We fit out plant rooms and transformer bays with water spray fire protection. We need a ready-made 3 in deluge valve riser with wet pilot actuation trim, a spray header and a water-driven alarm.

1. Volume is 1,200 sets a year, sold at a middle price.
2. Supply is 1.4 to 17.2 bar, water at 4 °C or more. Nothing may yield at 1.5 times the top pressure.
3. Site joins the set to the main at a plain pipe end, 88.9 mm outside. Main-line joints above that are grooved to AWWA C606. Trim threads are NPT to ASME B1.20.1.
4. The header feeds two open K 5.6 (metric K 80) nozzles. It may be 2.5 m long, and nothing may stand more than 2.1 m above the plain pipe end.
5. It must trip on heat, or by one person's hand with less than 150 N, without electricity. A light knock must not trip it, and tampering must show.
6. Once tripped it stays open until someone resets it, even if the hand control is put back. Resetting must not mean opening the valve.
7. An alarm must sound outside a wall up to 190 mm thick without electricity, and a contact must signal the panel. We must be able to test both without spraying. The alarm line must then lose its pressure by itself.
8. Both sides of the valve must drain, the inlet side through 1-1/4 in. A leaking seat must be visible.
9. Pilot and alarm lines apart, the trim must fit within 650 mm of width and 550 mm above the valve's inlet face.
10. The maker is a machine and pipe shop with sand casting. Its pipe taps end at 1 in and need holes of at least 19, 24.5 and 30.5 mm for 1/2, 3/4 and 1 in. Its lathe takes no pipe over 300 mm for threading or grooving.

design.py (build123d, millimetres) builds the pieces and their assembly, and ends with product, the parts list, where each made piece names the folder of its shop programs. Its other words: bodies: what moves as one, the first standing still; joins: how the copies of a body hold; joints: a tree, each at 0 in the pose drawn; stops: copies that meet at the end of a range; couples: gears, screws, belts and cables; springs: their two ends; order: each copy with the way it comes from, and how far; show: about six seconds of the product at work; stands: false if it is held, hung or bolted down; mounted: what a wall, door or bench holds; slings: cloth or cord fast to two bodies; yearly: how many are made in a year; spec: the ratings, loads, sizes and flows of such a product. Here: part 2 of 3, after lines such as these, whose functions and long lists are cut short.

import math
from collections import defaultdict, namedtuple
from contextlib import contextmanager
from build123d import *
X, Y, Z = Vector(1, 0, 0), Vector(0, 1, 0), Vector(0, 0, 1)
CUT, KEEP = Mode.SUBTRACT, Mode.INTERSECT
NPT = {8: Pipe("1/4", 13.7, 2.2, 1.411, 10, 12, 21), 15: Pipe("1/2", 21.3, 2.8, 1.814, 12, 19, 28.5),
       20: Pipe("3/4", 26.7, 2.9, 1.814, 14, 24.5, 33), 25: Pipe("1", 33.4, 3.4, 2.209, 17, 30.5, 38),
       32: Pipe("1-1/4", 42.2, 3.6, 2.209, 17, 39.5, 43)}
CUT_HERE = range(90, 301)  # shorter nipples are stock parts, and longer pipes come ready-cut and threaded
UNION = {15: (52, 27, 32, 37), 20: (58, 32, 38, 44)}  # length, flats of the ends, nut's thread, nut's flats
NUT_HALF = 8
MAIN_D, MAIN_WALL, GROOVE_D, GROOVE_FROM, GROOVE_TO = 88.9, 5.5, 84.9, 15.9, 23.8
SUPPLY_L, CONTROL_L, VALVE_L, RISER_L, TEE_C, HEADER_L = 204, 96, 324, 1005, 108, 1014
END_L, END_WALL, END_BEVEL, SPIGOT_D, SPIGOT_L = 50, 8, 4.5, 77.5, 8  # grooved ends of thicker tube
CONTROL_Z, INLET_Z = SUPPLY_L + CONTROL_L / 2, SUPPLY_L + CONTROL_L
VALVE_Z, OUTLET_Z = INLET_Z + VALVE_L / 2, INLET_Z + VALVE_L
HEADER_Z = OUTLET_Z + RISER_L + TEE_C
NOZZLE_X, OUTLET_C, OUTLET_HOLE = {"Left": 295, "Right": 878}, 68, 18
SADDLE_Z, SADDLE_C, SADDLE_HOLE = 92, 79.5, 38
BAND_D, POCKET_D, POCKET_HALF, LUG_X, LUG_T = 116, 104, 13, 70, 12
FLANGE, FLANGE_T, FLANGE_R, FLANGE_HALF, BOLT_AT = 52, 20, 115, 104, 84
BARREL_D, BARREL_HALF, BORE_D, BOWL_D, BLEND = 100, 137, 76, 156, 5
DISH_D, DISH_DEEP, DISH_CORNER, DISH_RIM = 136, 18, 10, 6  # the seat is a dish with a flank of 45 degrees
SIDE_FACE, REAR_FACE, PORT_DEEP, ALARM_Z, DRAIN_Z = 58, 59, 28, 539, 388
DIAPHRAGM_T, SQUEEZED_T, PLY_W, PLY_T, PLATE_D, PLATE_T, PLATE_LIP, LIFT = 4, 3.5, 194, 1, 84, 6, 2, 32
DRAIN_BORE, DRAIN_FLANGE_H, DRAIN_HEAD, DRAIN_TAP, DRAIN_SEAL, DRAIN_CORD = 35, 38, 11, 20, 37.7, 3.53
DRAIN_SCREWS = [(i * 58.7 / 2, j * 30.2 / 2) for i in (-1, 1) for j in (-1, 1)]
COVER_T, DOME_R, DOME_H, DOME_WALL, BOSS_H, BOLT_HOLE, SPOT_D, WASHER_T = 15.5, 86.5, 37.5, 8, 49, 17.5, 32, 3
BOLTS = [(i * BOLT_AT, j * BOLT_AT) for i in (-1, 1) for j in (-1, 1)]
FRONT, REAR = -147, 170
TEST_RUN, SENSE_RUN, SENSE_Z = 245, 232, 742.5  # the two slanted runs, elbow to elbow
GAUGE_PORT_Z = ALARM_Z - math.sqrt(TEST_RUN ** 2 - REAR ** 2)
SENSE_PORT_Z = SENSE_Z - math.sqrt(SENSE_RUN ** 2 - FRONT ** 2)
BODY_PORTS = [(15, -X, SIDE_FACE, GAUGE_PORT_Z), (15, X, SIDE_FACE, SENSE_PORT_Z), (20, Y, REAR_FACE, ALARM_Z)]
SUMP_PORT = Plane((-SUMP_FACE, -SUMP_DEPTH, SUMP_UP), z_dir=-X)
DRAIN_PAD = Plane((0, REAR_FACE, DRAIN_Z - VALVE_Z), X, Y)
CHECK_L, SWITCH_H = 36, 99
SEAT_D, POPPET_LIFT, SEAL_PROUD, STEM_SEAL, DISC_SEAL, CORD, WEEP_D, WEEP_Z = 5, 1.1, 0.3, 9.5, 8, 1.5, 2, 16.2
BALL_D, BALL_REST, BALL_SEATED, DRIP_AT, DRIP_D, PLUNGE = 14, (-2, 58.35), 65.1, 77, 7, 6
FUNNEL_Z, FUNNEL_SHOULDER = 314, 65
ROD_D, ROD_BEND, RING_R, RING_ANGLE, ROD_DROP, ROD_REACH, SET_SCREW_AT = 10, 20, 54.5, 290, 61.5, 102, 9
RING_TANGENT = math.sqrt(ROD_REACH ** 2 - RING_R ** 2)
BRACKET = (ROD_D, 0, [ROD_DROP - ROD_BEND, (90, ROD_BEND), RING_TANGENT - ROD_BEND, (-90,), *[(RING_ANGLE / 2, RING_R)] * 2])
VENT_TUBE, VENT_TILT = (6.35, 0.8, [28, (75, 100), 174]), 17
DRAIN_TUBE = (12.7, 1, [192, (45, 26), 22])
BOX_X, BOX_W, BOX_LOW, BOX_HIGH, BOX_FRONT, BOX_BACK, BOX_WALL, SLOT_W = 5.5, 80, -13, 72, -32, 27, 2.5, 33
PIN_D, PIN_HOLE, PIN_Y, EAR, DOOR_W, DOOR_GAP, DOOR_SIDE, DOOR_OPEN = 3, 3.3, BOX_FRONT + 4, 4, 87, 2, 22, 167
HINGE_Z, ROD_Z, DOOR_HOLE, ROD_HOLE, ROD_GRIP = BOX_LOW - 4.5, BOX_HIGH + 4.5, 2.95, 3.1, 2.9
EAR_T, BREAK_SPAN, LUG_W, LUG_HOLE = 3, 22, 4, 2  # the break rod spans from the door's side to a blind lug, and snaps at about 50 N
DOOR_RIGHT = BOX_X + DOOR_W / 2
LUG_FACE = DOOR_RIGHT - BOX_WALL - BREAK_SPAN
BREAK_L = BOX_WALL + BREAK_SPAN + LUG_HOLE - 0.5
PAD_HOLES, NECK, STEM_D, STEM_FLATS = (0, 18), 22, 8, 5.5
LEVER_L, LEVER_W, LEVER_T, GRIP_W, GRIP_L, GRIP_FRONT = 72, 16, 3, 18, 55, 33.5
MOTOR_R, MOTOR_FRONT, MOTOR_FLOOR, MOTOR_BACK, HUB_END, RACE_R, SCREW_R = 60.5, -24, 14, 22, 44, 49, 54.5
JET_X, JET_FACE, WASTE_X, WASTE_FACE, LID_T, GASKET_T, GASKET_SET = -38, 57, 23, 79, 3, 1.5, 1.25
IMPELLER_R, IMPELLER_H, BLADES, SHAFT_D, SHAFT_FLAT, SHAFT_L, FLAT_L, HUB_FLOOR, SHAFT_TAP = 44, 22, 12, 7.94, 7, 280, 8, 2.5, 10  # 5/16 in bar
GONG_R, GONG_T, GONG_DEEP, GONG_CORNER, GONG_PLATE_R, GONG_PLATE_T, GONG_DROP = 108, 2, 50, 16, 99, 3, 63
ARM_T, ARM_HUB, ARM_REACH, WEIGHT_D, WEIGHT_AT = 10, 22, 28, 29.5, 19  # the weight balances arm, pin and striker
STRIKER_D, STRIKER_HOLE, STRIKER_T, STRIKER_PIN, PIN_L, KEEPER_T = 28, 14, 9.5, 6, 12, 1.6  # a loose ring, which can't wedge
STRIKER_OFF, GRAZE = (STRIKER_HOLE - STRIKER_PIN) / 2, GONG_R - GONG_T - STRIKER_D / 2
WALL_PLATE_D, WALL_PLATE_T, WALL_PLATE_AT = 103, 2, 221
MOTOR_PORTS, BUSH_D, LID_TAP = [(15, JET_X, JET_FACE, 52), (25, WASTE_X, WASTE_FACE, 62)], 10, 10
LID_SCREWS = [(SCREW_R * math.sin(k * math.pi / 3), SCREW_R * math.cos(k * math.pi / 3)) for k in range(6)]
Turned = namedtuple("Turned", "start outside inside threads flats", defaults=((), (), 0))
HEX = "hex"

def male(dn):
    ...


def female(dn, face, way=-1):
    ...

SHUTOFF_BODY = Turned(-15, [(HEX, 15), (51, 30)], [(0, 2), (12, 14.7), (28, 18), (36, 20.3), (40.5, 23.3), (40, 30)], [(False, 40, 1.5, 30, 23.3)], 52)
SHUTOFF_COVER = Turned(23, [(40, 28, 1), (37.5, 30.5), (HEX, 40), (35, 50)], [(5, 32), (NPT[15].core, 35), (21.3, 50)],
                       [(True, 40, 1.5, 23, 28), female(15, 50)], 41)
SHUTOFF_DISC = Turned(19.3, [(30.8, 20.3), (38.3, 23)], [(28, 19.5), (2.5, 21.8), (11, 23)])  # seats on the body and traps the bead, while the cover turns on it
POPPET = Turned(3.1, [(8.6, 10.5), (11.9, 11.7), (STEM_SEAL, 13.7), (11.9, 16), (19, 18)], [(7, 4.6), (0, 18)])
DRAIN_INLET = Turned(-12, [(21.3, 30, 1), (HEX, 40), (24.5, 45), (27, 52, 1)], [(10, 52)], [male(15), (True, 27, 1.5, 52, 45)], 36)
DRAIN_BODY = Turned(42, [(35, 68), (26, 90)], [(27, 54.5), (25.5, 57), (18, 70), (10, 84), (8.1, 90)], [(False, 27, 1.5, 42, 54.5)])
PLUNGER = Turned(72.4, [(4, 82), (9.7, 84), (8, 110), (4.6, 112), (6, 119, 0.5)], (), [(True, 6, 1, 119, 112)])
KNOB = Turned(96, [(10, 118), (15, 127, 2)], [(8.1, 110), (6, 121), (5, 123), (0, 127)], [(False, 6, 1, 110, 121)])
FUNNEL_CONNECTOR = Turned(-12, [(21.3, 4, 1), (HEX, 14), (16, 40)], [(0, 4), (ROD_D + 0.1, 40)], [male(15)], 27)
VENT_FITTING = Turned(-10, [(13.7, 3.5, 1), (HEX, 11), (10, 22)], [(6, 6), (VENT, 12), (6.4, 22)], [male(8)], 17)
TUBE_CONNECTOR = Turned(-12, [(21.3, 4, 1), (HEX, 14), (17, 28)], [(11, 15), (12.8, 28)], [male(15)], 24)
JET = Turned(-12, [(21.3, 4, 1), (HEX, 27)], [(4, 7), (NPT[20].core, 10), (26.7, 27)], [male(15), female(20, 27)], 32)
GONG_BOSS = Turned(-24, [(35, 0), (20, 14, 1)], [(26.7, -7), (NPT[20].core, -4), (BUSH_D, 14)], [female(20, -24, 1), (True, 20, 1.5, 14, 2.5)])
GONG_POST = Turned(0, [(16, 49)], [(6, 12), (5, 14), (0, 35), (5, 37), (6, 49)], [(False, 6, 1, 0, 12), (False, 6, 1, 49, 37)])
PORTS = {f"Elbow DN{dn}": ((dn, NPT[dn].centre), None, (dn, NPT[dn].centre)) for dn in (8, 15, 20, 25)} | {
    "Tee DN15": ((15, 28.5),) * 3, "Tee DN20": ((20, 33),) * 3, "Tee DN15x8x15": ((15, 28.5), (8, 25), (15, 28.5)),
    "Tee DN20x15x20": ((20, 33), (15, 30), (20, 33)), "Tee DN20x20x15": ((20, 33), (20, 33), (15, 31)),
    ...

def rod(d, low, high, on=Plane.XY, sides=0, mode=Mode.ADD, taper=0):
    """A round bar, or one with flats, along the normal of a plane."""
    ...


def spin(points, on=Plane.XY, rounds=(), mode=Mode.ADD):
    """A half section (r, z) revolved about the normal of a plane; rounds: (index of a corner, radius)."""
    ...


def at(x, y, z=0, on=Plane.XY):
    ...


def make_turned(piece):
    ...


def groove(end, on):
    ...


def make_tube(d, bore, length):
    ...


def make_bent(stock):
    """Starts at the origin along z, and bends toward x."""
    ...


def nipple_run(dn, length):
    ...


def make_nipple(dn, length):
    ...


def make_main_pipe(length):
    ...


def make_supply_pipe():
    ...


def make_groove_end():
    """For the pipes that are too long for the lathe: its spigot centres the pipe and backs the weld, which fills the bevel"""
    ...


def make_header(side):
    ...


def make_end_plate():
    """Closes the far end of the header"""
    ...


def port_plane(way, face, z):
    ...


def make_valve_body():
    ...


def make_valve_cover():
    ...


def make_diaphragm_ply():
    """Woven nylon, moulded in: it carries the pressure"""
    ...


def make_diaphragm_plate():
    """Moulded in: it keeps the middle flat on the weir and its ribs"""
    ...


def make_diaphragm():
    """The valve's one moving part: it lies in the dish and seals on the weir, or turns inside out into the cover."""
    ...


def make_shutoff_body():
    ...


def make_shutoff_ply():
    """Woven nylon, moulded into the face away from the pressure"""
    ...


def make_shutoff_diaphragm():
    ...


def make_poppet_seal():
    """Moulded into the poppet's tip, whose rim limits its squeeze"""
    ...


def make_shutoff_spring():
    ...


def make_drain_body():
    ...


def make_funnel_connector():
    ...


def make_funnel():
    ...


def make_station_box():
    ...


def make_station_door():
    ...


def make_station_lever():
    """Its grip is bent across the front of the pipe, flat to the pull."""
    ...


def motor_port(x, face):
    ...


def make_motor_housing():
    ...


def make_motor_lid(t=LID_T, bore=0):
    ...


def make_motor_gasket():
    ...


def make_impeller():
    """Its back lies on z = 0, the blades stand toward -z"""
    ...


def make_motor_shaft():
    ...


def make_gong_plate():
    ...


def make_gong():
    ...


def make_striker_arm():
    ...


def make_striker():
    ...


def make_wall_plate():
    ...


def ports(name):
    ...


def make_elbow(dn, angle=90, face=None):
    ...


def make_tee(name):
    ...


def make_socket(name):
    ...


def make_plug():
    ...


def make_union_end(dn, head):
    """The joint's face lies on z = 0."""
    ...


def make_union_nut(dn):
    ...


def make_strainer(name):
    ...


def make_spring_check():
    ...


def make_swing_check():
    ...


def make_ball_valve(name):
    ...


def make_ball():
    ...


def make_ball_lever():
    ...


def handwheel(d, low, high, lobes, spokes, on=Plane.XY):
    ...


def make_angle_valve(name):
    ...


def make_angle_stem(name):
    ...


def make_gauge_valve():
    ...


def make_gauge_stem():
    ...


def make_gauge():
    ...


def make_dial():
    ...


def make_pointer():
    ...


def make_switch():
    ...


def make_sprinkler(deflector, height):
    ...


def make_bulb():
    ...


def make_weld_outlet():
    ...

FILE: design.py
def make_test_orifice():
    return make_turned(Turned(-NPT[15].makeup, [(NPT[15].d, 2), (HEX, 10)], [(11, 10)], flats=24))

def make_drain_flange():
    pipe = NPT[32]
    with BuildPart() as flange:
        with BuildSketch():
            RectangleRounded(79, 68, 12)
        extrude(amount=DRAIN_FLANGE_H)
        rod(DRAIN_BORE, 0, DRAIN_FLANGE_H, mode=CUT)
        rod(pipe.d, DRAIN_FLANGE_H - pipe.makeup - 1, DRAIN_FLANGE_H, mode=CUT)
        rod(DRAIN_SEAL + 2 * DRAIN_CORD, 0, 0.8 * DRAIN_CORD, mode=CUT)
        for x, y in DRAIN_SCREWS:
            rod(11, 0, DRAIN_FLANGE_H, at(x, y), mode=CUT)
            rod(17, DRAIN_FLANGE_H - DRAIN_HEAD, DRAIN_FLANGE_H, at(x, y), mode=CUT)
    return flange.part


def make_grooved_tee():
    ends = (Plane.YZ, Plane.ZY, Plane.YX)
    with BuildPart() as tee:
        for d, mode in ((MAIN_D, Mode.ADD), (MAIN_D - 2 * MAIN_WALL, CUT)):
            rod(d, -TEE_C, TEE_C, Plane.YZ, mode=mode)
            rod(d - 0.4, -TEE_C, 0, mode=mode)
            if mode == Mode.ADD:
                rod(d, -TEE_C, -TEE_C + 45)
        for on in ends:
            groove(TEE_C, on)
    return tee.part


def half_band(inside):
    """Half a housing on the +y side, with its two bolt lugs; inside: its half section."""
    w, r = GROOVE_TO, BAND_D / 2
    spin([(MAIN_D / 2, -w), (r - 6, -w), (r, 4 - w), (r, w - 4), (r - 6, w), (MAIN_D / 2, w)])
    with BuildSketch(Plane.XZ.offset(-1)) as lugs:
        with Locations((-LUG_X, 0), (LUG_X, 0)):
            Circle(13)
        Polygon((-LUG_X - 6, -11.5), (6 - r, -w), (r - 6, -w), (LUG_X + 6, -11.5), (LUG_X + 6, 11.5), (r - 6, w), (6 - r, w), (-LUG_X - 6, 11.5), align=None)
        with Locations((-LUG_X, 0), (LUG_X, 0)):
            Circle(5.5, mode=CUT)
    extrude(lugs.sketch, 1 - LUG_T)
    rod(MAIN_D, -w, w, mode=CUT)
    for points, mode in inside:
        spin(points, mode=mode)
    split(bisect_by=Plane.XZ.offset(-1), keep=Keep.BOTTOM)


def make_coupling_half():
    key = [(GROOVE_D / 2, GROOVE_FROM), (46, GROOVE_FROM), (46, GROOVE_TO), (GROOVE_D / 2, GROOVE_TO)]
    pocket = [(0, -POCKET_HALF), (POCKET_D / 2, -POCKET_HALF), (POCKET_D / 2, POCKET_HALF), (0, POCKET_HALF)]
    with BuildPart() as half:
        half_band([(key, Mode.ADD), ([(r, -z) for r, z in key], Mode.ADD), (pocket, CUT)])
    return half.part


def make_coupling_gasket():
    return make_turned(Turned(-POCKET_HALF, [(POCKET_D + 0.8, POCKET_HALF)], [(MAIN_D - 1.6, POCKET_HALF)]))


def make_saddle(outlet):
    with BuildPart() as half:
        half_band([])
        if outlet:
            rod(77, 26, SADDLE_C - 18, Plane.ZX)
            rod(44, SADDLE_C - 18, SADDLE_C, Plane.ZX, sides=8)
            rod(MAIN_D, -50, 50, mode=CUT)
            rod(SADDLE_HOLE - 1, MAIN_D / 2 - MAIN_WALL - 1, BAND_D / 2, Plane.ZX)  # the collar that locates it in the pipe's hole
            rod(NPT[15].d, 0, SADDLE_C, Plane.ZX, mode=CUT)
    return half.part


def make_control_valve():
    worm = at(-145, 43, on=Plane.YZ)
    with BuildPart() as body:
        rod(MAIN_D, -CONTROL_L / 2, CONTROL_L / 2)
        spin([(0, -22), (46, -22), (50, -16), (50, 16), (46, 22), (0, 22)])
        for on in (Plane.XY, Plane.YX):
            groove(CONTROL_L / 2, on)
        rod(42, 0, 112, Plane.XZ)
        rod(66, 110, 122, Plane.XZ)
        for low, high, grow in ((122, 156, 0), (156, 160, 1.5), (160, 178, 0)):  # gearbox, its seam and its lid
            with BuildSketch(Plane.XZ.offset(low)):
                with Locations((0, 14)):
                    RectangleRounded(82 + 2 * grow, 108 + 2 * grow, 9 + grow)
                Circle(45 + grow)
            extrude(amount=high - low)
        for x, z in ((-34, -33), (34, -33), (-34, 61), (34, 61)):
            rod(20, 168, 178, at(x, z, on=Plane.XZ), mode=CUT)
            rod(10, 168, 173, at(x, z, on=Plane.XZ), sides=6)
        rod(24, 0, 50, worm)
        rod(16.2, 0, 50, worm, mode=CUT)
        rod(BORE_D, -CONTROL_L / 2, CONTROL_L / 2, mode=CUT)
        rod(14.2, -44, 178, Plane.XZ, mode=CUT)
    return body.part


def make_control_disc():
    with BuildPart() as disc:
        Sphere(BORE_D / 2 - 0.1)
        Box(8, BORE_D, BORE_D, mode=KEEP)
        rod(14, -43.8, 186, Plane.XZ)
        with BuildSketch(Plane.YZ):  # the flag lies along the flow when the valve is open
            with Locations((-204, 0)):
                Rectangle(48, 76)
            fillet(vertices().group_by(Axis.X)[0], 14)
        extrude(amount=2, both=True)
    return disc.part


def make_control_wheel():
    worm = at(-145, 43, on=Plane.YZ)
    with BuildPart() as wheel:
        rod(16, 0.2, 131, worm)
        handwheel(95, 114, 131, 12, 4, worm)
    return wheel.part


def make_bolt(d, length, head, high, sides=0):
    with BuildPart() as bolt:
        rod(d, -length, 0)
        if sides:
            rod(head, 0, high, sides=sides)
        else:
            spin([(0, 0), (head / 2, 0), (head / 2, high), (0, high)], rounds=[(2, 0.6 * high)])
            if d < 10:  # cross recess
                with Locations((0, 0, high)):
                    Box(d, 1, d * 0.8, mode=CUT)
                    Box(1, d, d * 0.8, mode=CUT)
    return bolt.part


def make_nut(d, flats, high):
    with BuildPart() as nut:
        rod(flats, 0, high, sides=6)
        rod(d, 0, high, mode=CUT)
    return nut.part


def make_set_screw():
    with BuildPart() as screw:
        rod(5, -8, 0)
        rod(2.5, -2.5, 0, sides=6, mode=CUT)
    return screw.part


def make_cap_screw():
    with BuildPart() as screw:
        rod(10, -45, 0)
        rod(16, 0, 10)
        rod(8, 5, 10, sides=6, mode=CUT)
    return screw.part


def make_shoulder_screw():
    return make_turned(Turned(-9.5, [(5, -2.4), (3.86, 0), (STRIKER_PIN, PIN_L), (10, PIN_L + 4.5)], [(0, PIN_L + 2), (3, PIN_L + 4.5)]))


def make_bush():
    """Short, so that the shaft may stand over a degree out of line in it."""
    return make_turned(Turned(-4.5, [(BUSH_D, 0), (15, 1)], [(8.05, 1)]))


def make_o_ring(bore, cord):
    return Torus((bore + cord) / 2, cord / 2)


# The layout, in the order in which a fitter builds it

Port = namedtuple("Port", "at way dn")  # the face of a female thread, and the way out of it
places, order, nipples = defaultdict(list), [], {}


def put(piece, origin, z=Z, x=None, come=None, travel=40, along=False, path=None):
    """Places a copy and lists its step; along: in the same step as the copy before."""
    places[piece].append(Plane(origin, x_dir=x, z_dir=z).location)
    name = f"{piece}-{len(places[piece])}"
    if along:
        order[-1]["put"].append(name)
    else:
        order.append({"put": [name], **({"path": path} if path else {"from": z if come is None else come, "travel": travel})})


def also(piece, unit, turn=Location()):
    """The next part of a bought unit."""
    plane = Plane(places[unit][-1] * turn)
    put(piece, plane.origin, plane.z_dir, plane.x_dir, along=True)


@contextmanager
def group(name, come, travel=60, **more):
    first = len(order)
    yield
    order[first:] = [{"group": name, "steps": order[first:]}, {"put": ["@" + name], "from": come, "travel": travel, **more}]


def nipple(port, length):
    """Screws in a nipple, and gives the place of the next fitting's face."""
    name, makeup = f"{'Nipple' if length < 200 else 'Pipe'} DN{port.dn}x{length}", NPT[port.dn].makeup
    nipples[name] = port.dn, length
    put(name, port.at - port.way * makeup, port.way)
    return Port(port.at + port.way * (length - 2 * makeup), port.way, port.dn)


def fit(piece, end, toward, by=0):
    """Screws a fitting on by one of its ports; toward: where its branch points, or its run if it goes on by the branch."""
    z, x = ((end.way, toward), (-end.way, toward), (toward, -end.way))[by]
    centre = end.at + end.way * PORTS[piece][by][1]
    put(piece, centre, z, x, end.way)
    return [port and Port(centre + way * port[1], way, port[0]) for port, way in zip(PORTS[piece], (-z, z, x))]


def bend(port, length, toward):
    return fit(f"Elbow DN{port.dn}", nipple(port, length), toward)[2]


def screw_in(piece, port, x=None):
    put(piece, port.at, port.way, x)


def tail(end):
    """A union's tail with its nut; gives the joint's face."""
    joint = Port(end.at + end.way * UNION[end.dn][0] / 2, end.way, end.dn)
    with group(f"union tail {len(places['Union nut DN15']) + len(places['Union nut DN20']) + 1}", end.way):
        put(f"Union tail DN{end.dn}", joint.at, -end.way)
        put(f"Union nut DN{end.dn}", joint.at, end.way, come=-end.way)
    return joint


def head(joint, come=None):
    put(f"Union head DN{joint.dn}", joint.at, joint.way, come=come)
    return Port(joint.at + joint.way * UNION[joint.dn][0] / 2, joint.way, joint.dn)


def head_onto(port, length, joint):
    """The last nipple and union head of a branch, which must meet a tail that is already there."""
    assert (nipple(port, length).at - head(joint, port.way).at).length < 0.01


def clamp(halves, centre, axis, side):
    """Two housings round a pipe; their bolts come from side."""
    across = side.cross(axis)
    put(halves[0], centre, axis, across, path=[side * 46, across * 180])
    put(halves[1], centre, axis, -across, -side, 80)
    for piece, way in (("Track bolt", side), ("Coupling nut", -side)):
        for k in (-1, 1):
            put(piece, centre + across * k * LUG_X + way * LUG_T, way, path=[way * 56, across * k * 100])


def couple(centre, axis):
    clamp(("Coupling half", "Coupling half"), centre, axis, -Y)


def gauge(port):
    screw_in("Gauge", port, X)
    also("Gauge dial", "Gauge")
    also("Gauge pointer", "Gauge")


def body_port(k):
    dn, way, face, z = BODY_PORTS[k]
    return Port(way * face + Z * z, way, dn)


def forward(depth):
    return Vector(0, -depth, VALVE_Z)


# The stack, from the supply to the header
put("Supply pipe", Z * SUPPLY_L, -Z, -X, Z)
clamp(("Saddle", "Saddle strap"), Z * SADDLE_Z, Z, -X)
put("Coupling gasket", Z * SUPPLY_L)
put("Control valve", Z * CONTROL_Z, Z, X, travel=80)
also("Control valve disc", "Control valve")
also("Control valve wheel", "Control valve")
couple(Z * SUPPLY_L, Z)
put("Coupling gasket", Z * INLET_Z)

with group("deluge valve", Z):
    put("Valve body", Z * VALVE_Z, Z, X)
    with group("diaphragm", -Y):
        put("Diaphragm plate", forward(FLANGE - DISH_DEEP + DIAPHRAGM_T), -Y)
        put("Diaphragm ply", forward(FLANGE), -Y, come=Y)
        put("Diaphragm", forward(FLANGE), -Y, X)
    put("Valve cover", forward(FLANGE + SQUEEZED_T), -Y, X)
    for piece, height in (("Cover washer", COVER_T), ("Cover bolt", COVER_T + WASHER_T)):
        for k, (x, z) in enumerate(BOLTS):
            put(piece, forward(FLANGE + SQUEEZED_T + height) + X * x + Z * z, -Y, travel=60, along=k > 0)
    put("Plug", Z * VALVE_Z + SUMP_PORT.origin, -X)
    drain = Z * VALVE_Z + DRAIN_PAD.origin
    put("Drain seal", drain + Y * 0.4 * DRAIN_CORD, Y)
    put("Drain flange", drain, Y, X)
    for k, (x, z) in enumerate(DRAIN_SCREWS):
        put("Drain screw", drain + Vector(x, DRAIN_FLANGE_H - DRAIN_HEAD, z), Y, travel=60, along=k > 0)
couple(Z * INLET_Z, Z)
put("Coupling gasket", Z * OUTLET_Z)
with group("riser", Z):
    put("Riser", Z * (OUTLET_Z + END_L))
    put("Groove end", Z * OUTLET_Z, come=-Z)
    put("Groove end", Z * (OUTLET_Z + RISER_L), -Z, come=Z)
couple(Z * OUTLET_Z, Z)
put("Coupling gasket", Z * (HEADER_Z - TEE_C))
put("Grooved tee", Z * HEADER_Z, Z, X)
couple(Z * (HEADER_Z - TEE_C), Z)
for side, way in (("Left", -X), ("Right", X)):
    start, branch = Z * HEADER_Z + way * TEE_C, Z * HEADER_Z + way * NOZZLE_X[side]
    put("Coupling gasket", start, way)
    with group(f"{side} header", way):
        put(f"{side} header", start + way * END_L, way, -Z)
        put("Groove end", start, way, come=-way)
        put("End plate", start + way * HEADER_L, way)
        put("Weld outlet", branch, -Z, X)
    couple(start, way)
    put("Nozzle", branch - Z * OUTLET_C, -Z, X)

# What is screwed into the valve and the saddle, as far as the unions
TEST_WAY = Vector(0, REAR, ALARM_Z - GAUGE_PORT_Z) / TEST_RUN
SENSE_WAY = Vector(0, FRONT, SENSE_Z - SENSE_PORT_Z) / SENSE_RUN
gauge_union = tail(nipple(body_port(0), 102))
sense_union = tail(nipple(bend(body_port(1), 89, SENSE_WAY), 133))
alarm_union = tail(nipple(body_port(2), 38))
drain_tee = fit("Tee DN32x20x32", nipple(Port(drain + Y * DRAIN_FLANGE_H, Y, 32), 64), X, by=2)
drain_union = tail(nipple(drain_tee[1], 35))
chamber_union = tail(nipple(bend(Port(forward(FLANGE + SQUEEZED_T + BOSS_H), -Y, 15), 38, Z), 89))
line = bend(bend(Port(Z * SADDLE_Z - X * SADDLE_C, -X, 15), 152, -Y), 114, Z)
line = fit("Ball valve", nipple(line, 380), -Y)[1]
also("Ball valve lever", "Ball valve")
supply_union = tail(nipple(line, 38))

# The rear branch: alarm, alarm test, supply gauge and drains
with group("rear branch", Y, 300, aside={"Union nut DN15-1": X * (NUT_HALF + 1), "Union nut DN20-2": -X * (NUT_HALF + 1)}):
    alarm_tee = fit("Tee DN20", nipple(head(alarm_union), 38), X, by=2)
    drip_tee = fit("Tee DN20x20x15", nipple(alarm_tee[1], 38), -Y)
    line = fit("System drain valve", nipple(drip_tee[1], 35), Z, by=2)[0]
    also("System drain stem", "System drain valve")
    head_onto(bend(line, 114, -X), 35, drain_union)
    line = fit("Swing check", nipple(alarm_tee[0], 38), Z)[1]
    lower_tee = fit("Tee DN20x15x20", nipple(line, 38), Z)
    line = fit("Ball valve", nipple(bend(lower_tee[1], 38, -TEST_WAY), 38), -X, by=1)[0]
    also("Ball valve lever", "Ball valve", Rot(90, 0, 0))
    gauge_tee = fit("Tee DN15x8x15", nipple(line, 133), -X, by=2)
    head_onto(gauge_tee[0], 38, gauge_union)
    gauge_valve = fit("Gauge valve", nipple(bend(gauge_tee[1], 22, Z), 22), -X)
    also("Gauge valve stem", "Gauge valve")
    screw_in("Plug", gauge_valve[2])
    upper_tee = fit("Tee DN20x15x20", nipple(lower_tee[2], 51), X, by=2)
    switch_tee = fit("Tee DN15x8x15", nipple(upper_tee[1], 64), Z)
    funnel_tee = fit("Tee DN15", nipple(bend(drip_tee[2], 64, -Z), 38), X)
fit("Main drain valve", nipple(drain_tee[0], 51), -Z)
also("Main drain stem", "Main drain valve")
gauge(gauge_valve[1])
screw_in("Vent fitting", switch_tee[1])
put("Vent tube", switch_tee[1].at + X * VENT_FITTING.inside[1][1], X, (-Z).rotate(Axis.X, -VENT_TILT), path=[X * 12, Z * 300])
screw_in("Pressure switch", switch_tee[2], X)
drip = funnel_tee[2].at
with group("automatic drain", X):
    put("Drain body", drip, X, Z)
    put("Drain plunger", drip, X, come=-X, travel=70)
    put("Drain knob", drip, X)
    put("Drain ball", drip + Z * BALL_REST[0] + X * BALL_REST[1], come=-X)
    put("Drain washer", drip + X * DRAIN_BODY.start, -X)
    put("Drain inlet", drip, X, Z, -X)

# The front branch: chamber supply, shut-off valve, sensing line and manual station
with group("front branch", Z, 300, aside={"Union nut DN15-2": SENSE_WAY * -(NUT_HALF + 1)}):
    first_tee = fit("Tee DN15", nipple(head(chamber_union), 38), X, by=2)
    shutoff = nipple(first_tee[0], 29).at - X * SHUTOFF_BODY.flats / 2
    with group("shut-off valve", -X):
        put("Shut-off body", shutoff, Z, -Y)
        put("Shut-off spring", shutoff + Z * SHUTOFF_BODY.inside[0][1])
        with group("poppet", Z):
            put("Shut-off poppet", shutoff)
            put("Poppet seal", shutoff, come=-Z)
            put("Stem seal", shutoff + Z * (POPPET.outside[2][1] - 1), come=-Z)
        with group("shut-off diaphragm", Z):
            for piece in ("Shut-off ply", "Shut-off diaphragm"):
                put(piece, shutoff + Z * POPPET.outside[-1][1])
        put("Shut-off disc", shutoff)
        put("Disc seal", shutoff + Z * (SHUTOFF_COVER.start - 0.4 * CORD))
        put("Shut-off cover", shutoff, Z, X)
    line = Port(shutoff - X * SHUTOFF_BODY.flats / 2, -X, 15)
    screw_in("Spring check", line)
    line = fit("Strainer DN15", Port(line.at - X * CHECK_L, -X, 15), -Z, by=1)[0]
    head_onto(bend(line, 38, -Z), 38, supply_union)
    line = Port(shutoff + Z * SHUTOFF_COVER.outside[-1][1], Z, 15)
    head_onto(bend(bend(line, 38, X), 178, -SENSE_WAY), 38, sense_union)
    pilot_tee = fit("Tee DN15", nipple(first_tee[1], 178), Y, by=2)
    station_tee = fit("Tee DN15x8x15", nipple(pilot_tee[0], 38), Z, by=2)
line = fit("Station valve", nipple(station_tee[0], 95), X, by=1)[0]
station = line.at + Z * PORTS["Station valve"][0][1]
also("Station ball", "Station valve", Rot(90, 0, 0))
put("Station lever", station + X * (NECK + 1), X, Z)
put("Lever nut", station + X * (NECK + 1 + LEVER_T), X)
line = bend(fit("Socket", nipple(line, 29), X)[1], 29, Y)
screw_in("Tube connector", line)
put("Station tube", line.at + Y * TUBE_CONNECTOR.inside[0][1], Y, -Z, path=[Y * 15, X * 100])
put("Station box", station, Z, X, Y, 60)
for z in PAD_HOLES:
    put("Box screw", station + Y * BOX_BACK + Z * z, Y, travel=15)
put("Station door", station, Z, X, -Y)
put("Hinge pin", station + Vector(DOOR_RIGHT - DOOR_W, PIN_Y, HINGE_Z), X, travel=DOOR_W + 5)
put("Break rod", station + Vector(LUG_FACE - LUG_HOLE, PIN_Y, ROD_Z), X)
gauge(station_tee[1])

# The funnel, lifted up under both tubes
hanger = funnel_tee[1].at
screw_in("Funnel connector", funnel_tee[1], X)
with group("funnel", -Z):
    put("Funnel bracket", hanger - Z * FUNNEL_CONNECTOR.inside[0][1], -Z, Vector(RING_TANGENT, -RING_R, 0))
    put("Funnel", Vector(hanger.X + ROD_REACH, hanger.Y, FUNNEL_Z), travel=90)
put("Set screw", hanger - Z * SET_SCREW_AT - Y * (ROD_D / 2 + 8), -Y, path=[-Y * 12, X * 200])

# The pilot line; one far end is capped, the other has the valve and orifice that bleed and trip-test it
line = bend(bend(bend(head(tail(nipple(pilot_tee[1], 51))), 29, Z), 912, -Y), 406, Z)
ends = []
for port, first, second in zip(fit("Tee DN15", nipple(line, 152), X, by=2), (562, 546), (470, 580)):
    tee = fit("Tee DN15", nipple(port, first), Z)
    screw_in("Pilot sprinkler", tee[2], X)
    also("Sprinkler bulb", "Pilot sprinkler")
    ends.append(nipple(tee[1], second))
fit("Pilot cap", ends[0], Z)
line = fit("Ball valve", ends[1], -Y)[1]
also("Ball valve lever", "Ball valve", Rot(90, 0, 0))
screw_in("Test orifice", bend(line, 76, -Z))

# The alarm line and the water motor alarm
line = fit("Strainer DN20", nipple(bend(upper_tee[0], 552, Y), 51), -Z)[1]
tee = fit("Tee DN20x8x20", nipple(line, 76), -Z, by=2)
screw_in("Plug", tee[1])
line = nipple(head(tail(nipple(tee[0], 76))), 278)
motor = line.at + Z * (JET_FACE + JET.outside[-1][1]) - X * JET_X
shaft_start = motor + Y * (MOTOR_FLOOR - 1.3 - FLAT_L)
with group("water motor", Z):
    put("Motor housing", motor, Y, X)
    put("Motor jet", motor + X * JET_X - Z * JET_FACE, -Z, X)
    put("Motor bush", motor + Y * MOTOR_FLOOR, -Y, travel=60)
    with group("rotor", -Y, SHAFT_L + 30):
        put("Motor shaft", shaft_start, Y, X)
        put("Impeller", shaft_start + Y * FLAT_L, Y, X, -Y)
        put("Impeller screw", shaft_start - Y * HUB_FLOOR, -Y)
    put("Motor gasket", motor + Y * (MOTOR_FRONT - GASKET_T), Y, X, -Y)
    put("Motor lid", motor + Y * (MOTOR_FRONT - GASKET_SET - LID_T), Y, X, -Y)
    for k, (x, z) in enumerate(LID_SCREWS):
        put("Lid screw", motor + Vector(x, MOTOR_FRONT - GASKET_SET - LID_T, z), -Y, along=k > 0)
line = nipple(Port(motor + Y * HUB_END, Y, 20), 219)
order[-1]["travel"] = SHAFT_L
wall = line.at - Y * GONG_BOSS.start
bell = wall - Z * GONG_DROP
with group("gong mount", Y):
    put("Gong plate", bell, Y, X)
    put("Gong boss", wall, Y, come=-Y)
    put("Boss nut", wall + Y * GONG_PLATE_T, Y)
    put("Gong post", bell + Y * GONG_PLATE_T, Y)
    put("Gong screw", bell, -Y)
put("Motor bush", wall + Y * GONG_BOSS.outside[-1][1], Y)
arm = shaft_start + Y * (SHAFT_L - ARM_T)
put("Striker arm", arm, Y, X)
put("Set screw", arm + Y * ARM_T / 2 - Z * (SHAFT_FLAT - SHAFT_D / 2 + 8), -Z, travel=12)
pin = arm + X * ARM_REACH + Y * ARM_T
put("Striker", pin - Z * STRIKER_OFF + Y * 0.4, Y, X)
put("Striker washer", pin + Y * (PIN_L - KEEPER_T), Y)
put("Striker screw", pin, Y)
put("Gong", bell + Y * (GONG_PLATE_T + GONG_POST.outside[-1][1]), Y, travel=70)
put("Gong screw", bell + Y * (GONG_PLATE_T + GONG_POST.outside[-1][1] + GONG_T), Y)
waste = bend(Port(motor + X * WASTE_X - Z * WASTE_FACE, -Z, 25), 205, Y)
line = nipple(waste, 277)
put("Wall plate", waste.at + Y * WALL_PLATE_AT, Y, travel=70)
fit("Waste bend", line, -Z)


def copies(piece, shape=None):
    shape = shape or make_nipple(*nipples[piece])
    return [place * shape for place in places[piece]]


if __name__ == "__main__":
    assembly = Compound(children=[
        *copies("Valve body", make_valve_body()),  # Valve body
        *copies("Valve cover", make_valve_cover()),  # Valve cover
        *copies("Cover bolt", make_bolt(16, 40, 24, 10, 6)),  # Cover bolt
        *copies("Diaphragm", make_diaphragm()),  # Diaphragm
        *copies("Diaphragm ply", make_diaphragm_ply()),  # Diaphragm ply
        *copies("Diaphragm plate", make_diaphragm_plate()),  # Diaphragm plate
        *copies("Drain flange", make_drain_flange()),  # Drain flange
        *copies("Drain seal", make_o_ring(DRAIN_SEAL, DRAIN_CORD)),  # Drain seal
        *copies("Drain screw", make_cap_screw()),  # Drain screw
        *copies("Supply pipe", make_supply_pipe()),  # Supply pipe
        *copies("Riser", make_main_pipe(RISER_L - 2 * END_L)),  # Riser
        *copies("Left header", make_header("Left")),  # Left header
        *copies("Right header", make_header("Right")),  # Right header
        *copies("Groove end", make_groove_end()),  # Groove end
        *copies("End plate", make_end_plate()),  # End plate
        *copies("Weld outlet", make_weld_outlet()),  # Weld outlet
        *copies("Nozzle", make_sprinkler(31, 44)),  # Nozzle
        *copies("Grooved tee", make_grooved_tee()),  # Grooved tee
        *copies("Coupling half", make_coupling_half()),  # Coupling half
        *copies("Coupling gasket", make_coupling_gasket()),  # Coupling gasket
        *copies("Track bolt", make_bolt(10, 52, 21, 6)),  # Track bolt
        *copies("Coupling nut", make_nut(10, 16, 8.4)),  # Coupling nut
        *copies("Saddle", make_saddle(True)),  # Saddle
        *copies("Saddle strap", make_saddle(False)),  # Saddle strap
        *copies("Control valve", make_control_valve()),  # Control valve
        *copies("Control valve disc", make_control_disc()),  # Control valve disc
        *copies("Control valve wheel", make_control_wheel()),  # Control valve wheel
        *copies("Shut-off body", make_shutoff_body()),  # Shut-off body
        *copies("Shut-off cover", make_turned(SHUTOFF_COVER)),  # Shut-off cover
        *copies("Shut-off poppet", make_turned(POPPET)),  # Shut-off poppet
        *copies("Shut-off diaphragm", make_shutoff_diaphragm()),  # Shut-off diaphragm
        *copies("Shut-off ply", make_shutoff_ply()),  # Shut-off ply
        *copies("Shut-off disc", make_turned(SHUTOFF_DISC)),  # Shut-off disc
        *copies("Poppet seal", make_poppet_seal()),  # Poppet seal
        *copies("Stem seal", make_o_ring(STEM_SEAL, CORD)),  # Stem seal
        *copies("Disc seal", make_o_ring(DISC_SEAL, CORD)),  # Disc seal
        *copies("Shut-off spring", make_shutoff_spring()),  # Shut-off spring
        *copies("Drain inlet", make_turned(DRAIN_INLET)),  # Drain inlet
        *copies("Drain body", make_drain_body()),  # Drain body
        *copies("Drain plunger", make_turned(PLUNGER)),  # Drain plunger
        *copies("Drain knob", make_turned(KNOB)),  # Drain knob
        *copies("Drain ball", Sphere(BALL_D / 2)),  # Drain ball
        *copies("Funnel", make_funnel()),  # Funnel
        *copies("Funnel connector", make_funnel_connector()),  # Funnel connector
        *copies("Funnel bracket", make_bent(BRACKET)),  # Funnel bracket
        *copies("Set screw", make_set_screw()),  # Set screw
        *copies("Vent fitting", make_turned(VENT_FITTING)),  # Vent fitting
        *copies("Vent tube", make_bent(VENT_TUBE)),  # Vent tube
        *copies("Tube connector", make_turned(TUBE_CONNECTOR)),  # Tube connector
        *copies("Station tube", make_bent(DRAIN_TUBE)),  # Station tube
        *copies("Station valve", make_ball_valve("Station valve")),  # Station valve
        *copies("Station ball", make_ball()),  # Station ball
        *copies("Station lever", make_station_lever()),  # Station lever
        *copies("Lever nut", make_nut(8, 13, 4)),  # Lever nut
        *copies("Station box", make_station_box()),  # Station box
        *copies("Box screw", make_bolt(5, 10, 9.5, 3.7)),  # Box screw
        *copies("Station door", make_station_door()),  # Station door
        *copies("Hinge pin", make_tube(PIN_D, 0, DOOR_W)),  # Hinge pin
        *copies("Break rod", make_tube(PIN_D, 0, BREAK_L)),  # Break rod
        *copies("Ball valve", make_ball_valve("Ball valve")),  # Ball valve
        *copies("Ball valve lever", make_ball_lever()),  # Ball valve lever
        *copies("System drain valve", make_angle_valve("System drain valve")),  # System drain valve

        *copies("System drain stem", make_angle_stem("System drain valve")),  # System drain stem
        *copies("Main drain valve", make_angle_valve("Main drain valve")),  # Main drain valve
        *copies("Main drain stem", make_angle_stem("Main drain valve")),  # Main drain stem
        *copies("Gauge valve", make_gauge_valve()),  # Gauge valve
        *copies("Gauge valve stem", make_gauge_stem()),  # Gauge valve stem
        *copies("Gauge", make_gauge()),  # Gauge
        *copies("Gauge dial", make_dial()),  # Gauge dial
        *copies("Gauge pointer", make_pointer()),  # Gauge pointer
        *copies("Pressure switch", make_switch()),  # Pressure switch
        *copies("Spring check", make_spring_check()),  # Spring check
        *copies("Swing check", make_swing_check()),  # Swing check
        *copies("Strainer DN15", make_strainer("Strainer DN15")),  # Strainer DN15
        *copies("Strainer DN20", make_strainer("Strainer DN20")),  # Strainer DN20
        *copies("Pilot sprinkler", make_sprinkler(42, 40)),  # Pilot sprinkler
        *copies("Sprinkler bulb", make_bulb()),  # Sprinkler bulb
        *copies("Test orifice", make_test_orifice()),  # Test orifice
        *copies("Motor housing", make_motor_housing()),  # Motor housing
        *copies("Motor jet", make_turned(JET)),  # Motor jet
        *copies("Motor bush", make_bush()),  # Motor bush
        *copies("Motor shaft", make_motor_shaft()),  # Motor shaft
        *copies("Impeller", make_impeller()),  # Impeller
        *copies("Motor gasket", make_motor_gasket()),  # Motor gasket
        *copies("Motor lid", make_motor_lid()),  # Motor lid
        *copies("Lid screw", make_bolt(5, 12, 9.5, 3.7)),  # Lid screw
        *copies("Gong plate", make_gong_plate()),  # Gong plate
        *copies("Gong boss", make_turned(GONG_BOSS)),  # Gong boss
        *copies("Boss nut", make_nut(20, 30, 10)),  # Boss nut
        *copies("Gong post", make_turned(GONG_POST)),  # Gong post
        *copies("Gong", make_gong()),  # Gong
        *copies("Gong screw", make_bolt(6, 12, 12, 4.6)),  # Gong screw
        *copies("Striker arm", make_striker_arm()),  # Striker arm
        *copies("Striker", make_striker()),  # Striker
        *copies("Striker screw", make_shoulder_screw()),  # Striker screw
        *copies("Striker washer", make_tube(18, 6.4, KEEPER_T)),  # Striker washer
        *copies("Wall plate", make_wall_plate()),  # Wall plate
        *copies("Waste bend", make_elbow(25, 45, PORTS["Waste bend"][0][1])),  # Waste bend
        *copies("Elbow DN8", make_elbow(8)),  # Elbow DN8
        *copies("Elbow DN15", make_elbow(15)),  # Elbow DN15
        *copies("Elbow DN20", make_elbow(20)),  # Elbow DN20
        *copies("Elbow DN25", make_elbow(25)),  # Elbow DN25
        *copies("Tee DN15", make_tee("Tee DN15")),  # Tee DN15
        *copies("Tee DN20", make_tee("Tee DN20")),  # Tee DN20
        *copies("Tee DN15x8x15", make_tee("Tee DN15x8x15")),  # Tee DN15x8x15
        *copies("Tee DN20x15x20", make_tee("Tee DN20x15x20")),  # Tee DN20x15x20
        *copies("Tee DN20x20x15", make_tee("Tee DN20x20x15")),  # Tee DN20x20x15
        *copies("Tee DN20x8x20", make_tee("Tee DN20x8x20")),  # Tee DN20x8x20
        *copies("Tee DN32x20x32", make_tee("Tee DN32x20x32")),  # Tee DN32x20x32
        *copies("Socket", make_socket("Socket")),  # Socket
        *copies("Pilot cap", make_socket("Pilot cap")),  # Pilot cap
        *copies("Plug", make_plug()),  # Plug
        *copies("Union head DN15", make_union_end(15, True)),  # Union head DN15
        *copies("Union tail DN15", make_union_end(15, False)),  # Union tail DN15
        *copies("Union nut DN15", make_union_nut(15)),  # Union nut DN15
        *copies("Union head DN20", make_union_end(20, True)),  # Union head DN20
        *copies("Union tail DN20", make_union_end(20, False)),  # Union tail DN20
        *copies("Union nut DN20", make_union_nut(20)),  # Union nut DN20
        *copies("Cover washer", make_tube(30, 17, WASHER_T)),  # Cover washer
        *copies("Drain washer", make_tube(32, 27.3, 2)),  # Drain washer
        *copies("Impeller screw", make_bolt(4, 10, 8, 3.1)),  # Impeller screw
        *copies("Nipple DN8x22"),  # Nipple DN8x22
        *copies("Nipple DN15x29"),  # Nipple DN15x29
        *copies("Nipple DN15x38"),  # Nipple DN15x38
        *copies("Nipple DN15x51"),  # Nipple DN15x51
        *copies("Nipple DN15x64"),  # Nipple DN15x64
        *copies("Nipple DN15x76"),  # Nipple DN15x76
        *copies("Nipple DN15x89"),  # Nipple DN15x89
        *copies("Nipple DN15x95"),  # Nipple DN15x95
        *copies("Nipple DN15x102"),  # Nipple DN15x102
        *copies("Nipple DN15x114"),  # Nipple DN15x114
        *copies("Nipple DN15x133"),  # Nipple DN15x133
        *copies("Nipple DN15x152"),  # Nipple DN15x152
        *copies("Nipple DN15x178"),  # Nipple DN15x178
        *copies("Pipe DN15x380"),  # Pipe DN15x380
        *copies("Pipe DN15x406"),  # Pipe DN15x406
        *copies("Pipe DN15x470"),  # Pipe DN15x470
        *copies("Pipe DN15x546"),  # Pipe DN15x546
        *copies("Pipe DN15x562"),  # Pipe DN15x562
        *copies("Pipe DN15x580"),  # Pipe DN15x580
        *copies("Pipe DN15x912"),  # Pipe DN15x912
        *copies("Nipple DN20x35"),  # Nipple DN20x35
        *copies("Nipple DN20x38"),  # Nipple DN20x38
        *copies("Nipple DN20x51"),  # Nipple DN20x51
        *copies("Nipple DN20x76"),  # Nipple DN20x76
        *copies("Nipple DN20x114"),  # Nipple DN20x114
        *copies("Pipe DN20x219"),  # Pipe DN20x219
        *copies("Pipe DN20x278"),  # Pipe DN20x278
        *copies("Pipe DN20x552"),  # Pipe DN20x552
        *copies("Pipe DN25x205"),  # Pipe DN25x205
        *copies("Pipe DN25x277"),  # Pipe DN25x277
        *copies("Nipple DN32x51"),  # Nipple DN32x51
        *copies("Nipple DN32x64"),  # Nipple DN32x64
    ])


def made(material, finish, threads=(), **more):
    return {"material": material, "finish": finish, "threads": list(threads), **more}


def thread(is_male, d, pitch, start, end, on=Plane.XY):
    return {"male": is_male, "d": d, "pitch": pitch, "from": on.offset(start).origin, "to": on.offset(end).origin}


def turned(material, finish, piece, *more):
    return made(material, finish, [thread(*t) for t in piece.threads] + list(more))


def bought(name, material, finish, *threads):
    return {"bought": name, "material": material, "finish": finish, "threads": list(threads)}


def fitting(piece, name, material="cast iron", finish="zinc steel", *more):
    return bought(name, material, finish, *(thread(False, p.d, p.pitch, face, face - p.makeup, on) for p, face, on in ports(piece)), *more)


def nipple_threads(dn, length):
    pipe, run = NPT[dn], nipple_run(dn, length)
    return [thread(True, pipe.d, pipe.pitch, 0, run), thread(True, pipe.d, pipe.pitch, length, length - run)]


def inches(piece):
    return " x ".join(p.inch for p, _, _ in ports(piece))


def joint(name, kind, piece, axis, span, copy=0, point=(0, 0, 0), **more):
    """A joint of the body of that name, with its point and axis in the coordinates of a copy."""
    plane = Plane(places[piece][copy])
    way = plane.from_local_coords(axis) - plane.origin
    return {"name": name, "type": kind, "on": "frame", "moves": name, "at": plane.from_local_coords(point), "axis": way, **({"range": span} if span else {}), **more}


STEEL, ZINC, BRASS, STAINLESS, RED = "mild steel S235", "zinc steel", "brass C360", "stainless steel 304", "#b3261e paint"
MADE = {
    "Valve body": made("ductile iron", RED, [thread(*female(dn, 0), port_plane(way, face, z)) for dn, way, face, z in BODY_PORTS] + [thread(*female(8, 0), SUMP_PORT)]),
    "Valve cover": made("ductile iron", RED, [thread(*female(15, BOSS_H))]),
    "Diaphragm": made("rubber EPDM", "black rubber"), "Diaphragm plate": made(STAINLESS, "stainless steel"),
    "Diaphragm ply": made("fabric", "white fabric"), "Shut-off ply": made("fabric", "white fabric"),  # nylon, 250 and 80 N a mm of width
    **{piece: made(STEEL, ZINC) for piece in ("Supply pipe", "Riser", "Left header", "Right header", "Groove end", "End plate", "Gong plate", "Striker arm")},
    **{piece: made(STEEL, ZINC, nipple_threads(dn, length)) for piece, (dn, length) in nipples.items() if length in CUT_HERE},
    "Shut-off body": turned(BRASS, "brass", SHUTOFF_BODY, *(thread(*female(15, SHUTOFF_BODY.flats / 2), on) for on in (Plane.XZ, Plane.ZX))),
    "Shut-off cover": turned(BRASS, "brass", SHUTOFF_COVER), "Shut-off poppet": made(BRASS, "brass"),
    "Shut-off diaphragm": made("rubber NR", "black rubber"), "Poppet seal": made("rubber EPDM", "black rubber"), "Shut-off disc": made(BRASS, "brass"),
    "Shut-off spring": made(STAINLESS, "stainless steel"),
    "Drain inlet": turned("free-cutting steel 11SMnPb30", ZINC, DRAIN_INLET), "Drain body": turned(BRASS, "brass", DRAIN_BODY),
    "Drain plunger": turned(BRASS, "brass", PLUNGER), "Drain knob": turned(BRASS, "brass", KNOB),
    "Funnel": made("cast iron", "dark grey paint"), "Funnel bracket": made("structural steel S355", ZINC),
    "Funnel connector": turned(BRASS, "brass", FUNNEL_CONNECTOR),
    "Vent fitting": turned(BRASS, "brass", VENT_FITTING), "Tube connector": turned(BRASS, "brass", TUBE_CONNECTOR),
    "Vent tube": made("copper", "copper"), "Station tube": made("copper", "copper"),
    "Station box": made("ABS", "#b3261e plastic"), "Station door": made("ABS", "#b3261e plastic"),
    "Station lever": made(STAINLESS, "stainless steel"), "Hinge pin": made(STAINLESS, "stainless steel"), "Break rod": made("acrylic", "clear"),
    "Motor housing": made("aluminium A356", RED, [thread(*female(20, HUB_END)), thread(*female(15, 0), motor_port(JET_X, JET_FACE)), thread(*female(25, 0), motor_port(WASTE_X, WASTE_FACE))]),
    "Motor jet": turned(BRASS, "brass", JET), "Motor lid": made("aluminium 5052-H32", RED), "Motor gasket": made("rubber EPDM", "black rubber"),
    "Impeller": made("acetal (POM)", "white plastic"), "Motor shaft": made(STAINLESS, "stainless steel"),
    "Gong boss": turned(BRASS, "brass", GONG_BOSS), "Gong post": turned("free-cutting steel 11SMnPb30", ZINC, GONG_POST),
    "Gong": made("aluminium 5052-H32", RED), "Striker": made("phenolic laminate", "brown plastic")}
BALL_VALVE, STATION_VALVE = "ball valve 1/2 NPT, female, lever, 40 bar", "ball valve 1/2 NPT, bare stem, own quarter-turn stops, mounting pad, 40 bar"
CONTROL_VALVE, GAUGE = "butterfly valve 3 in, grooved, worm gear operator with flag, 20 bar", "pressure gauge 3-1/2 in, 0 to 600 psi, 1/4 NPT below"
GAUGE_VALVE, SPRINKLER = "three-way gauge test valve 1/4 NPT, 20 bar", "upright sprinkler 1/2 NPT, 250 psi, K 5.6, glass bulb 68 C"
BOUGHT = {
    **{piece: bought(f"{'ASTM A733 nipple' if length < 200 else 'ASTM A53 ready-cut pipe'} {NPT[dn].inch} NPT x {length} mm, Schedule 40, galvanised", STEEL, ZINC, *nipple_threads(dn, length))
       for piece, (dn, length) in nipples.items() if piece not in MADE},
    **{piece: fitting(piece, f"ASME B16.3 {piece.split()[0].lower()} {inches(piece)} NPT, galvanised") for piece in PORTS if piece.startswith(("Elbow", "Tee", "Socket"))},
    "Pilot cap": fitting("Pilot cap", "ASME B16.3 cap 1/2 NPT, galvanised"), "Waste bend": fitting("Waste bend", "ASME B16.3 45 degree elbow 1 NPT, galvanised"),
    "Plug": bought("ASME B16.14 square head plug 1/4 NPT", "cast iron", ZINC, thread(*male(8))),
    **{piece: fitting(piece, f"Y-strainer {inches(piece)} NPT, stainless screen, 20 bar", "brass", "brass") for piece in ("Strainer DN15", "Strainer DN20")},
    "Swing check": fitting("Swing check", "swing check valve 3/4 NPT, nitrile seal, 20 bar", "brass", "brass"),
    "Spring check": bought("spring check valve 1/2 NPT, male, nitrile seal, 20 bar", "brass", "brass", thread(*male(15)), thread(*male(15), Plane.YX.offset(-CHECK_L))),
    "Ball valve": fitting("Ball valve", BALL_VALVE, "brass", "brass"), "Ball valve lever": bought(BALL_VALVE, "steel", RED),
    "Station valve": fitting("Station valve", STATION_VALVE, "brass", "brass", *(thread(False, 5, 0.8, BOX_WALL - BOX_BACK, -14, at(0, z, on=Plane.XZ)) for z in PAD_HOLES)),
    "Station ball": bought(STATION_VALVE, "brass", "chrome", thread(True, STEM_D, 1.25, NECK + LEVER_T + 7, NECK + 2, Plane.YZ)),
    "Gauge valve": fitting("Gauge valve", GAUGE_VALVE, "brass", "brass", thread(False, 6, 1, 23, 12, Plane.ZX)),
    "Gauge valve stem": bought(GAUGE_VALVE, "brass", "black paint", thread(True, 6, 1, 8, 28, Plane.ZX)),
    "Gauge": {**bought(GAUGE, "brass", "stainless steel", thread(*male(8))), "grams": 250}, "Gauge dial": bought(GAUGE, "aluminium", "white paint"),
    "Gauge pointer": bought(GAUGE, "aluminium", "black paint"),
    "Pressure switch": {**bought("waterflow alarm pressure switch 1/2 NPT, 20 bar, wired on site", "aluminium", RED, thread(*male(15))), "grams": 450},
    "Pilot sprinkler": bought(SPRINKLER, "brass", "brass", thread(*male(15))), "Sprinkler bulb": bought(SPRINKLER, "glass", "red plastic"),
    "Nozzle": bought("open pendent spray nozzle 1/2 NPT, K 5.6", "brass", "brass", thread(*male(15))),
    "Weld outlet": bought("MSS SP-97 weld outlet 3 x 1/2 NPT", STEEL, ZINC, thread(*female(15, OUTLET_C))),
    "Test orifice": bought("inspector's test orifice 1/2 NPT, K 5.6", "brass", "brass", thread(*male(15))),
    "Drain flange": bought("SAE J518 code 61 flange, 1-1/4 in, with NPT port", "steel", ZINC, thread(False, NPT[32].d, NPT[32].pitch, DRAIN_FLANGE_H, DRAIN_FLANGE_H - NPT[32].makeup)),
    "Drain screw": {"bought": "ISO4762 M10x45"},
    "Wall plate": bought("wall plate for 1 in pipe, friction fit", "steel", "chrome"),
    "Grooved tee": bought("AWWA C606 grooved tee 3 in", "ductile iron", ZINC),
    "Coupling half": bought("housing of a rigid grooved coupling 3 in, AWWA C606", "ductile iron", RED),
    "Coupling gasket": bought("gasket of a grooved coupling 3 in", "rubber EPDM", "black rubber"),
    "Saddle": bought("mechanical tee 3 x 1/2 NPT, outlet housing with its seal", "ductile iron", RED, thread(*female(15, SADDLE_C), Plane.ZX)),
    "Saddle strap": bought("mechanical tee 3 in, lower housing", "ductile iron", RED),
    "Control valve": {**bought(CONTROL_VALVE, "ductile iron", "dark grey paint"), "grams": 4000},
    "Control valve disc": bought(CONTROL_VALVE, "ductile iron", "yellow paint"), "Control valve wheel": bought(CONTROL_VALVE, "ductile iron", "black paint"),
    "Track bolt": bought("track bolt M10 x 52, zinc plated", "steel", ZINC, thread(True, 10, 1.5, -52, -15)),
    "Coupling nut": {"bought": "ISO4032 M10"}, "Cover bolt": {"bought": "ISO4017 M16x40"}, "Cover washer": {"bought": "ISO7089 M16"},
    "Drain washer": bought("flat sealing ring DIN 7603 27 x 32 x 2, copper, for M27", "copper", "copper"), "Boss nut": {"bought": "ISO4035 M20x1.5"},
    **{piece: {"bought": size, "material": STAINLESS, "finish": "stainless steel"} for piece, size in (
        ("Lever nut", "ISO4035 M8"), ("Set screw", "ISO4026 M5x8"), ("Box screw", "ISO7045 M5x10"),
        ("Lid screw", "ISO7045 M5x12"), ("Gong screw", "ISO7045 M6x12"), ("Impeller screw", "ISO7045 M4x10"), ("Drain ball", f"BALL {BALL_D}"))},
    **{piece: {"bought": f"ORING {bore}x{cord}", "material": "rubber EPDM"} for piece, bore, cord in (
        ("Drain seal", DRAIN_SEAL, DRAIN_CORD), ("Stem seal", STEM_SEAL, CORD), ("Disc seal", DISC_SEAL, CORD))},
    "Striker screw": bought("shoulder screw 6 x 12, M5, ISO 7379, A2", STAINLESS, "stainless steel", thread(True, 5, 0.8, -2.4, -9.5)),

    "Striker washer": bought("large washer M6, ISO 7093, A2", STAINLESS, "stainless steel"),
    "Motor bush": bought("flanged plain bush 8 x 10 x 5.5, flange 15, plastic", "filled pa6 with solid lubricant", "dark grey plastic")}
for dn, (length, _, d, _) in UNION.items():
    union, port = f"of an ASME B16.39 union {NPT[dn].inch} NPT", thread(False, NPT[dn].d, NPT[dn].pitch, length / 2, length / 2 - NPT[dn].makeup)
    BOUGHT[f"Union head DN{dn}"] = bought("head " + union, "cast iron", ZINC, port, thread(True, d, 1.5, 0, NUT_HALF + 1))
    BOUGHT[f"Union tail DN{dn}"] = bought("tail " + union, "cast iron", ZINC, port)
    BOUGHT[f"Union nut DN{dn}"] = bought("nut " + union, "cast iron", ZINC, thread(False, d, 1.5, NUT_HALF, -2))
for drain, grams in (("System drain", 110), ("Main drain", 350)):  # the handwheels are light alloy
    pipe = ports(drain + " valve")[0][0]
    k, unit = pipe.d / NPT[20].d, f"angle valve {pipe.inch} NPT, nitrile disc, 20 bar"
    BOUGHT[drain + " valve"] = fitting(drain + " valve", unit, "brass", "brass", thread(False, round(9 * k), 2, 19 * k, 31 * k))
    BOUGHT[drain + " stem"] = {**bought(unit, "brass", "dark grey paint", thread(True, round(9 * k), 2, 5 * k, 40 * k)), "grams": grams}
RATING = 17.2  # bar
BALL_WAY = Vector(BALL_SEATED - BALL_REST[1], 0, -BALL_REST[0])

product = {
    "name": "Deluge valve riser with wet pilot actuation trim, 3 in",
    "yearly": 1200,
    "pieces": {piece: {"folder": piece.lower().replace(" ", "_").replace("-", ""), **entry} for piece, entry in MADE.items()} | BOUGHT,
    "bodies": {
        "frame": [], "diaphragm": ["Diaphragm plate-1"], "poppet": ["Shut-off poppet-1", "Poppet seal-1", "Stem seal-1"],
        "door": ["Station door-1", "Hinge pin-1"], "break rod": ["Break rod-1"], "station lever": ["Station ball-1", "Station lever-1", "Lever nut-1"],
        "supply lever": ["Ball valve lever-1"], "test lever": ["Ball valve lever-2"], "pilot lever": ["Ball valve lever-3"], "system drain": ["System drain stem-1"],
        "main drain": ["Main drain stem-1"], "gauge valve": ["Gauge valve stem-1"], "control wheel": ["Control valve wheel-1"],
        "control disc": ["Control valve disc-1"], "supply gauge": ["Gauge pointer-1"], "chamber gauge": ["Gauge pointer-2"],
        "drain ball": ["Drain ball-1"], "plunger": ["Drain plunger-1", "Drain knob-1"],
        "rotor": ["Motor shaft-1", "Impeller-1", "Impeller screw-1", "Striker arm-1", "Set screw-2", "Striker screw-1", "Striker washer-1"], "striker": ["Striker-1"]},
    "joins": [
        *([pipe + "-1", f"Groove end-{k}", "weld"] for k, pipe in enumerate(("Riser", "Riser", "Left header", "Right header"), 1)),  # MIG
        *([f"{side} header-1", f"{piece}-{k}", "weld"] for k, side in enumerate(NOZZLE_X, 1) for piece in ("End plate", "Weld outlet")),
        ["Coupling half-3", "Control valve-1", "clamp"],  # all six couplings and the saddle clamp their pipes in this way
        ["Diaphragm-1", "Diaphragm ply-1", "overmould"], ["Diaphragm-1", "Diaphragm plate-1", "overmould"],
        ["Shut-off diaphragm-1", "Shut-off ply-1", "overmould"], ["Poppet seal-1", "Shut-off poppet-1", "overmould"],
        ["Wall plate-1", "Pipe DN25x277-1", "press"],  # it grips with spring fingers
        ["Vent tube-1", "Vent fitting-1", "solder"], ["Station tube-1", "Tube connector-1", "solder"],
        ["Funnel-1", "Funnel bracket-1", "rests"],
        ["Hinge pin-1", "Station door-1", "press"],  # one end is knurled
        ["Motor bush-1", "Motor housing-1", "press"], ["Motor bush-2", "Gong boss-1", "press"], ["Impeller-1", "Motor shaft-1", "press"],
        *([a, b + "-1", "glue"] for a, b in (  # thread locker, where it turns or shakes
            ("Impeller screw-1", "Motor shaft"), ("Set screw-2", "Striker arm"), ("Striker screw-1", "Striker arm"),
            ("Gong screw-1", "Gong post"), ("Gong screw-2", "Gong post"), ("Boss nut-1", "Gong boss"), ("Lever nut-1", "Station ball"),
            ("Drain knob-1", "Drain plunger")))],
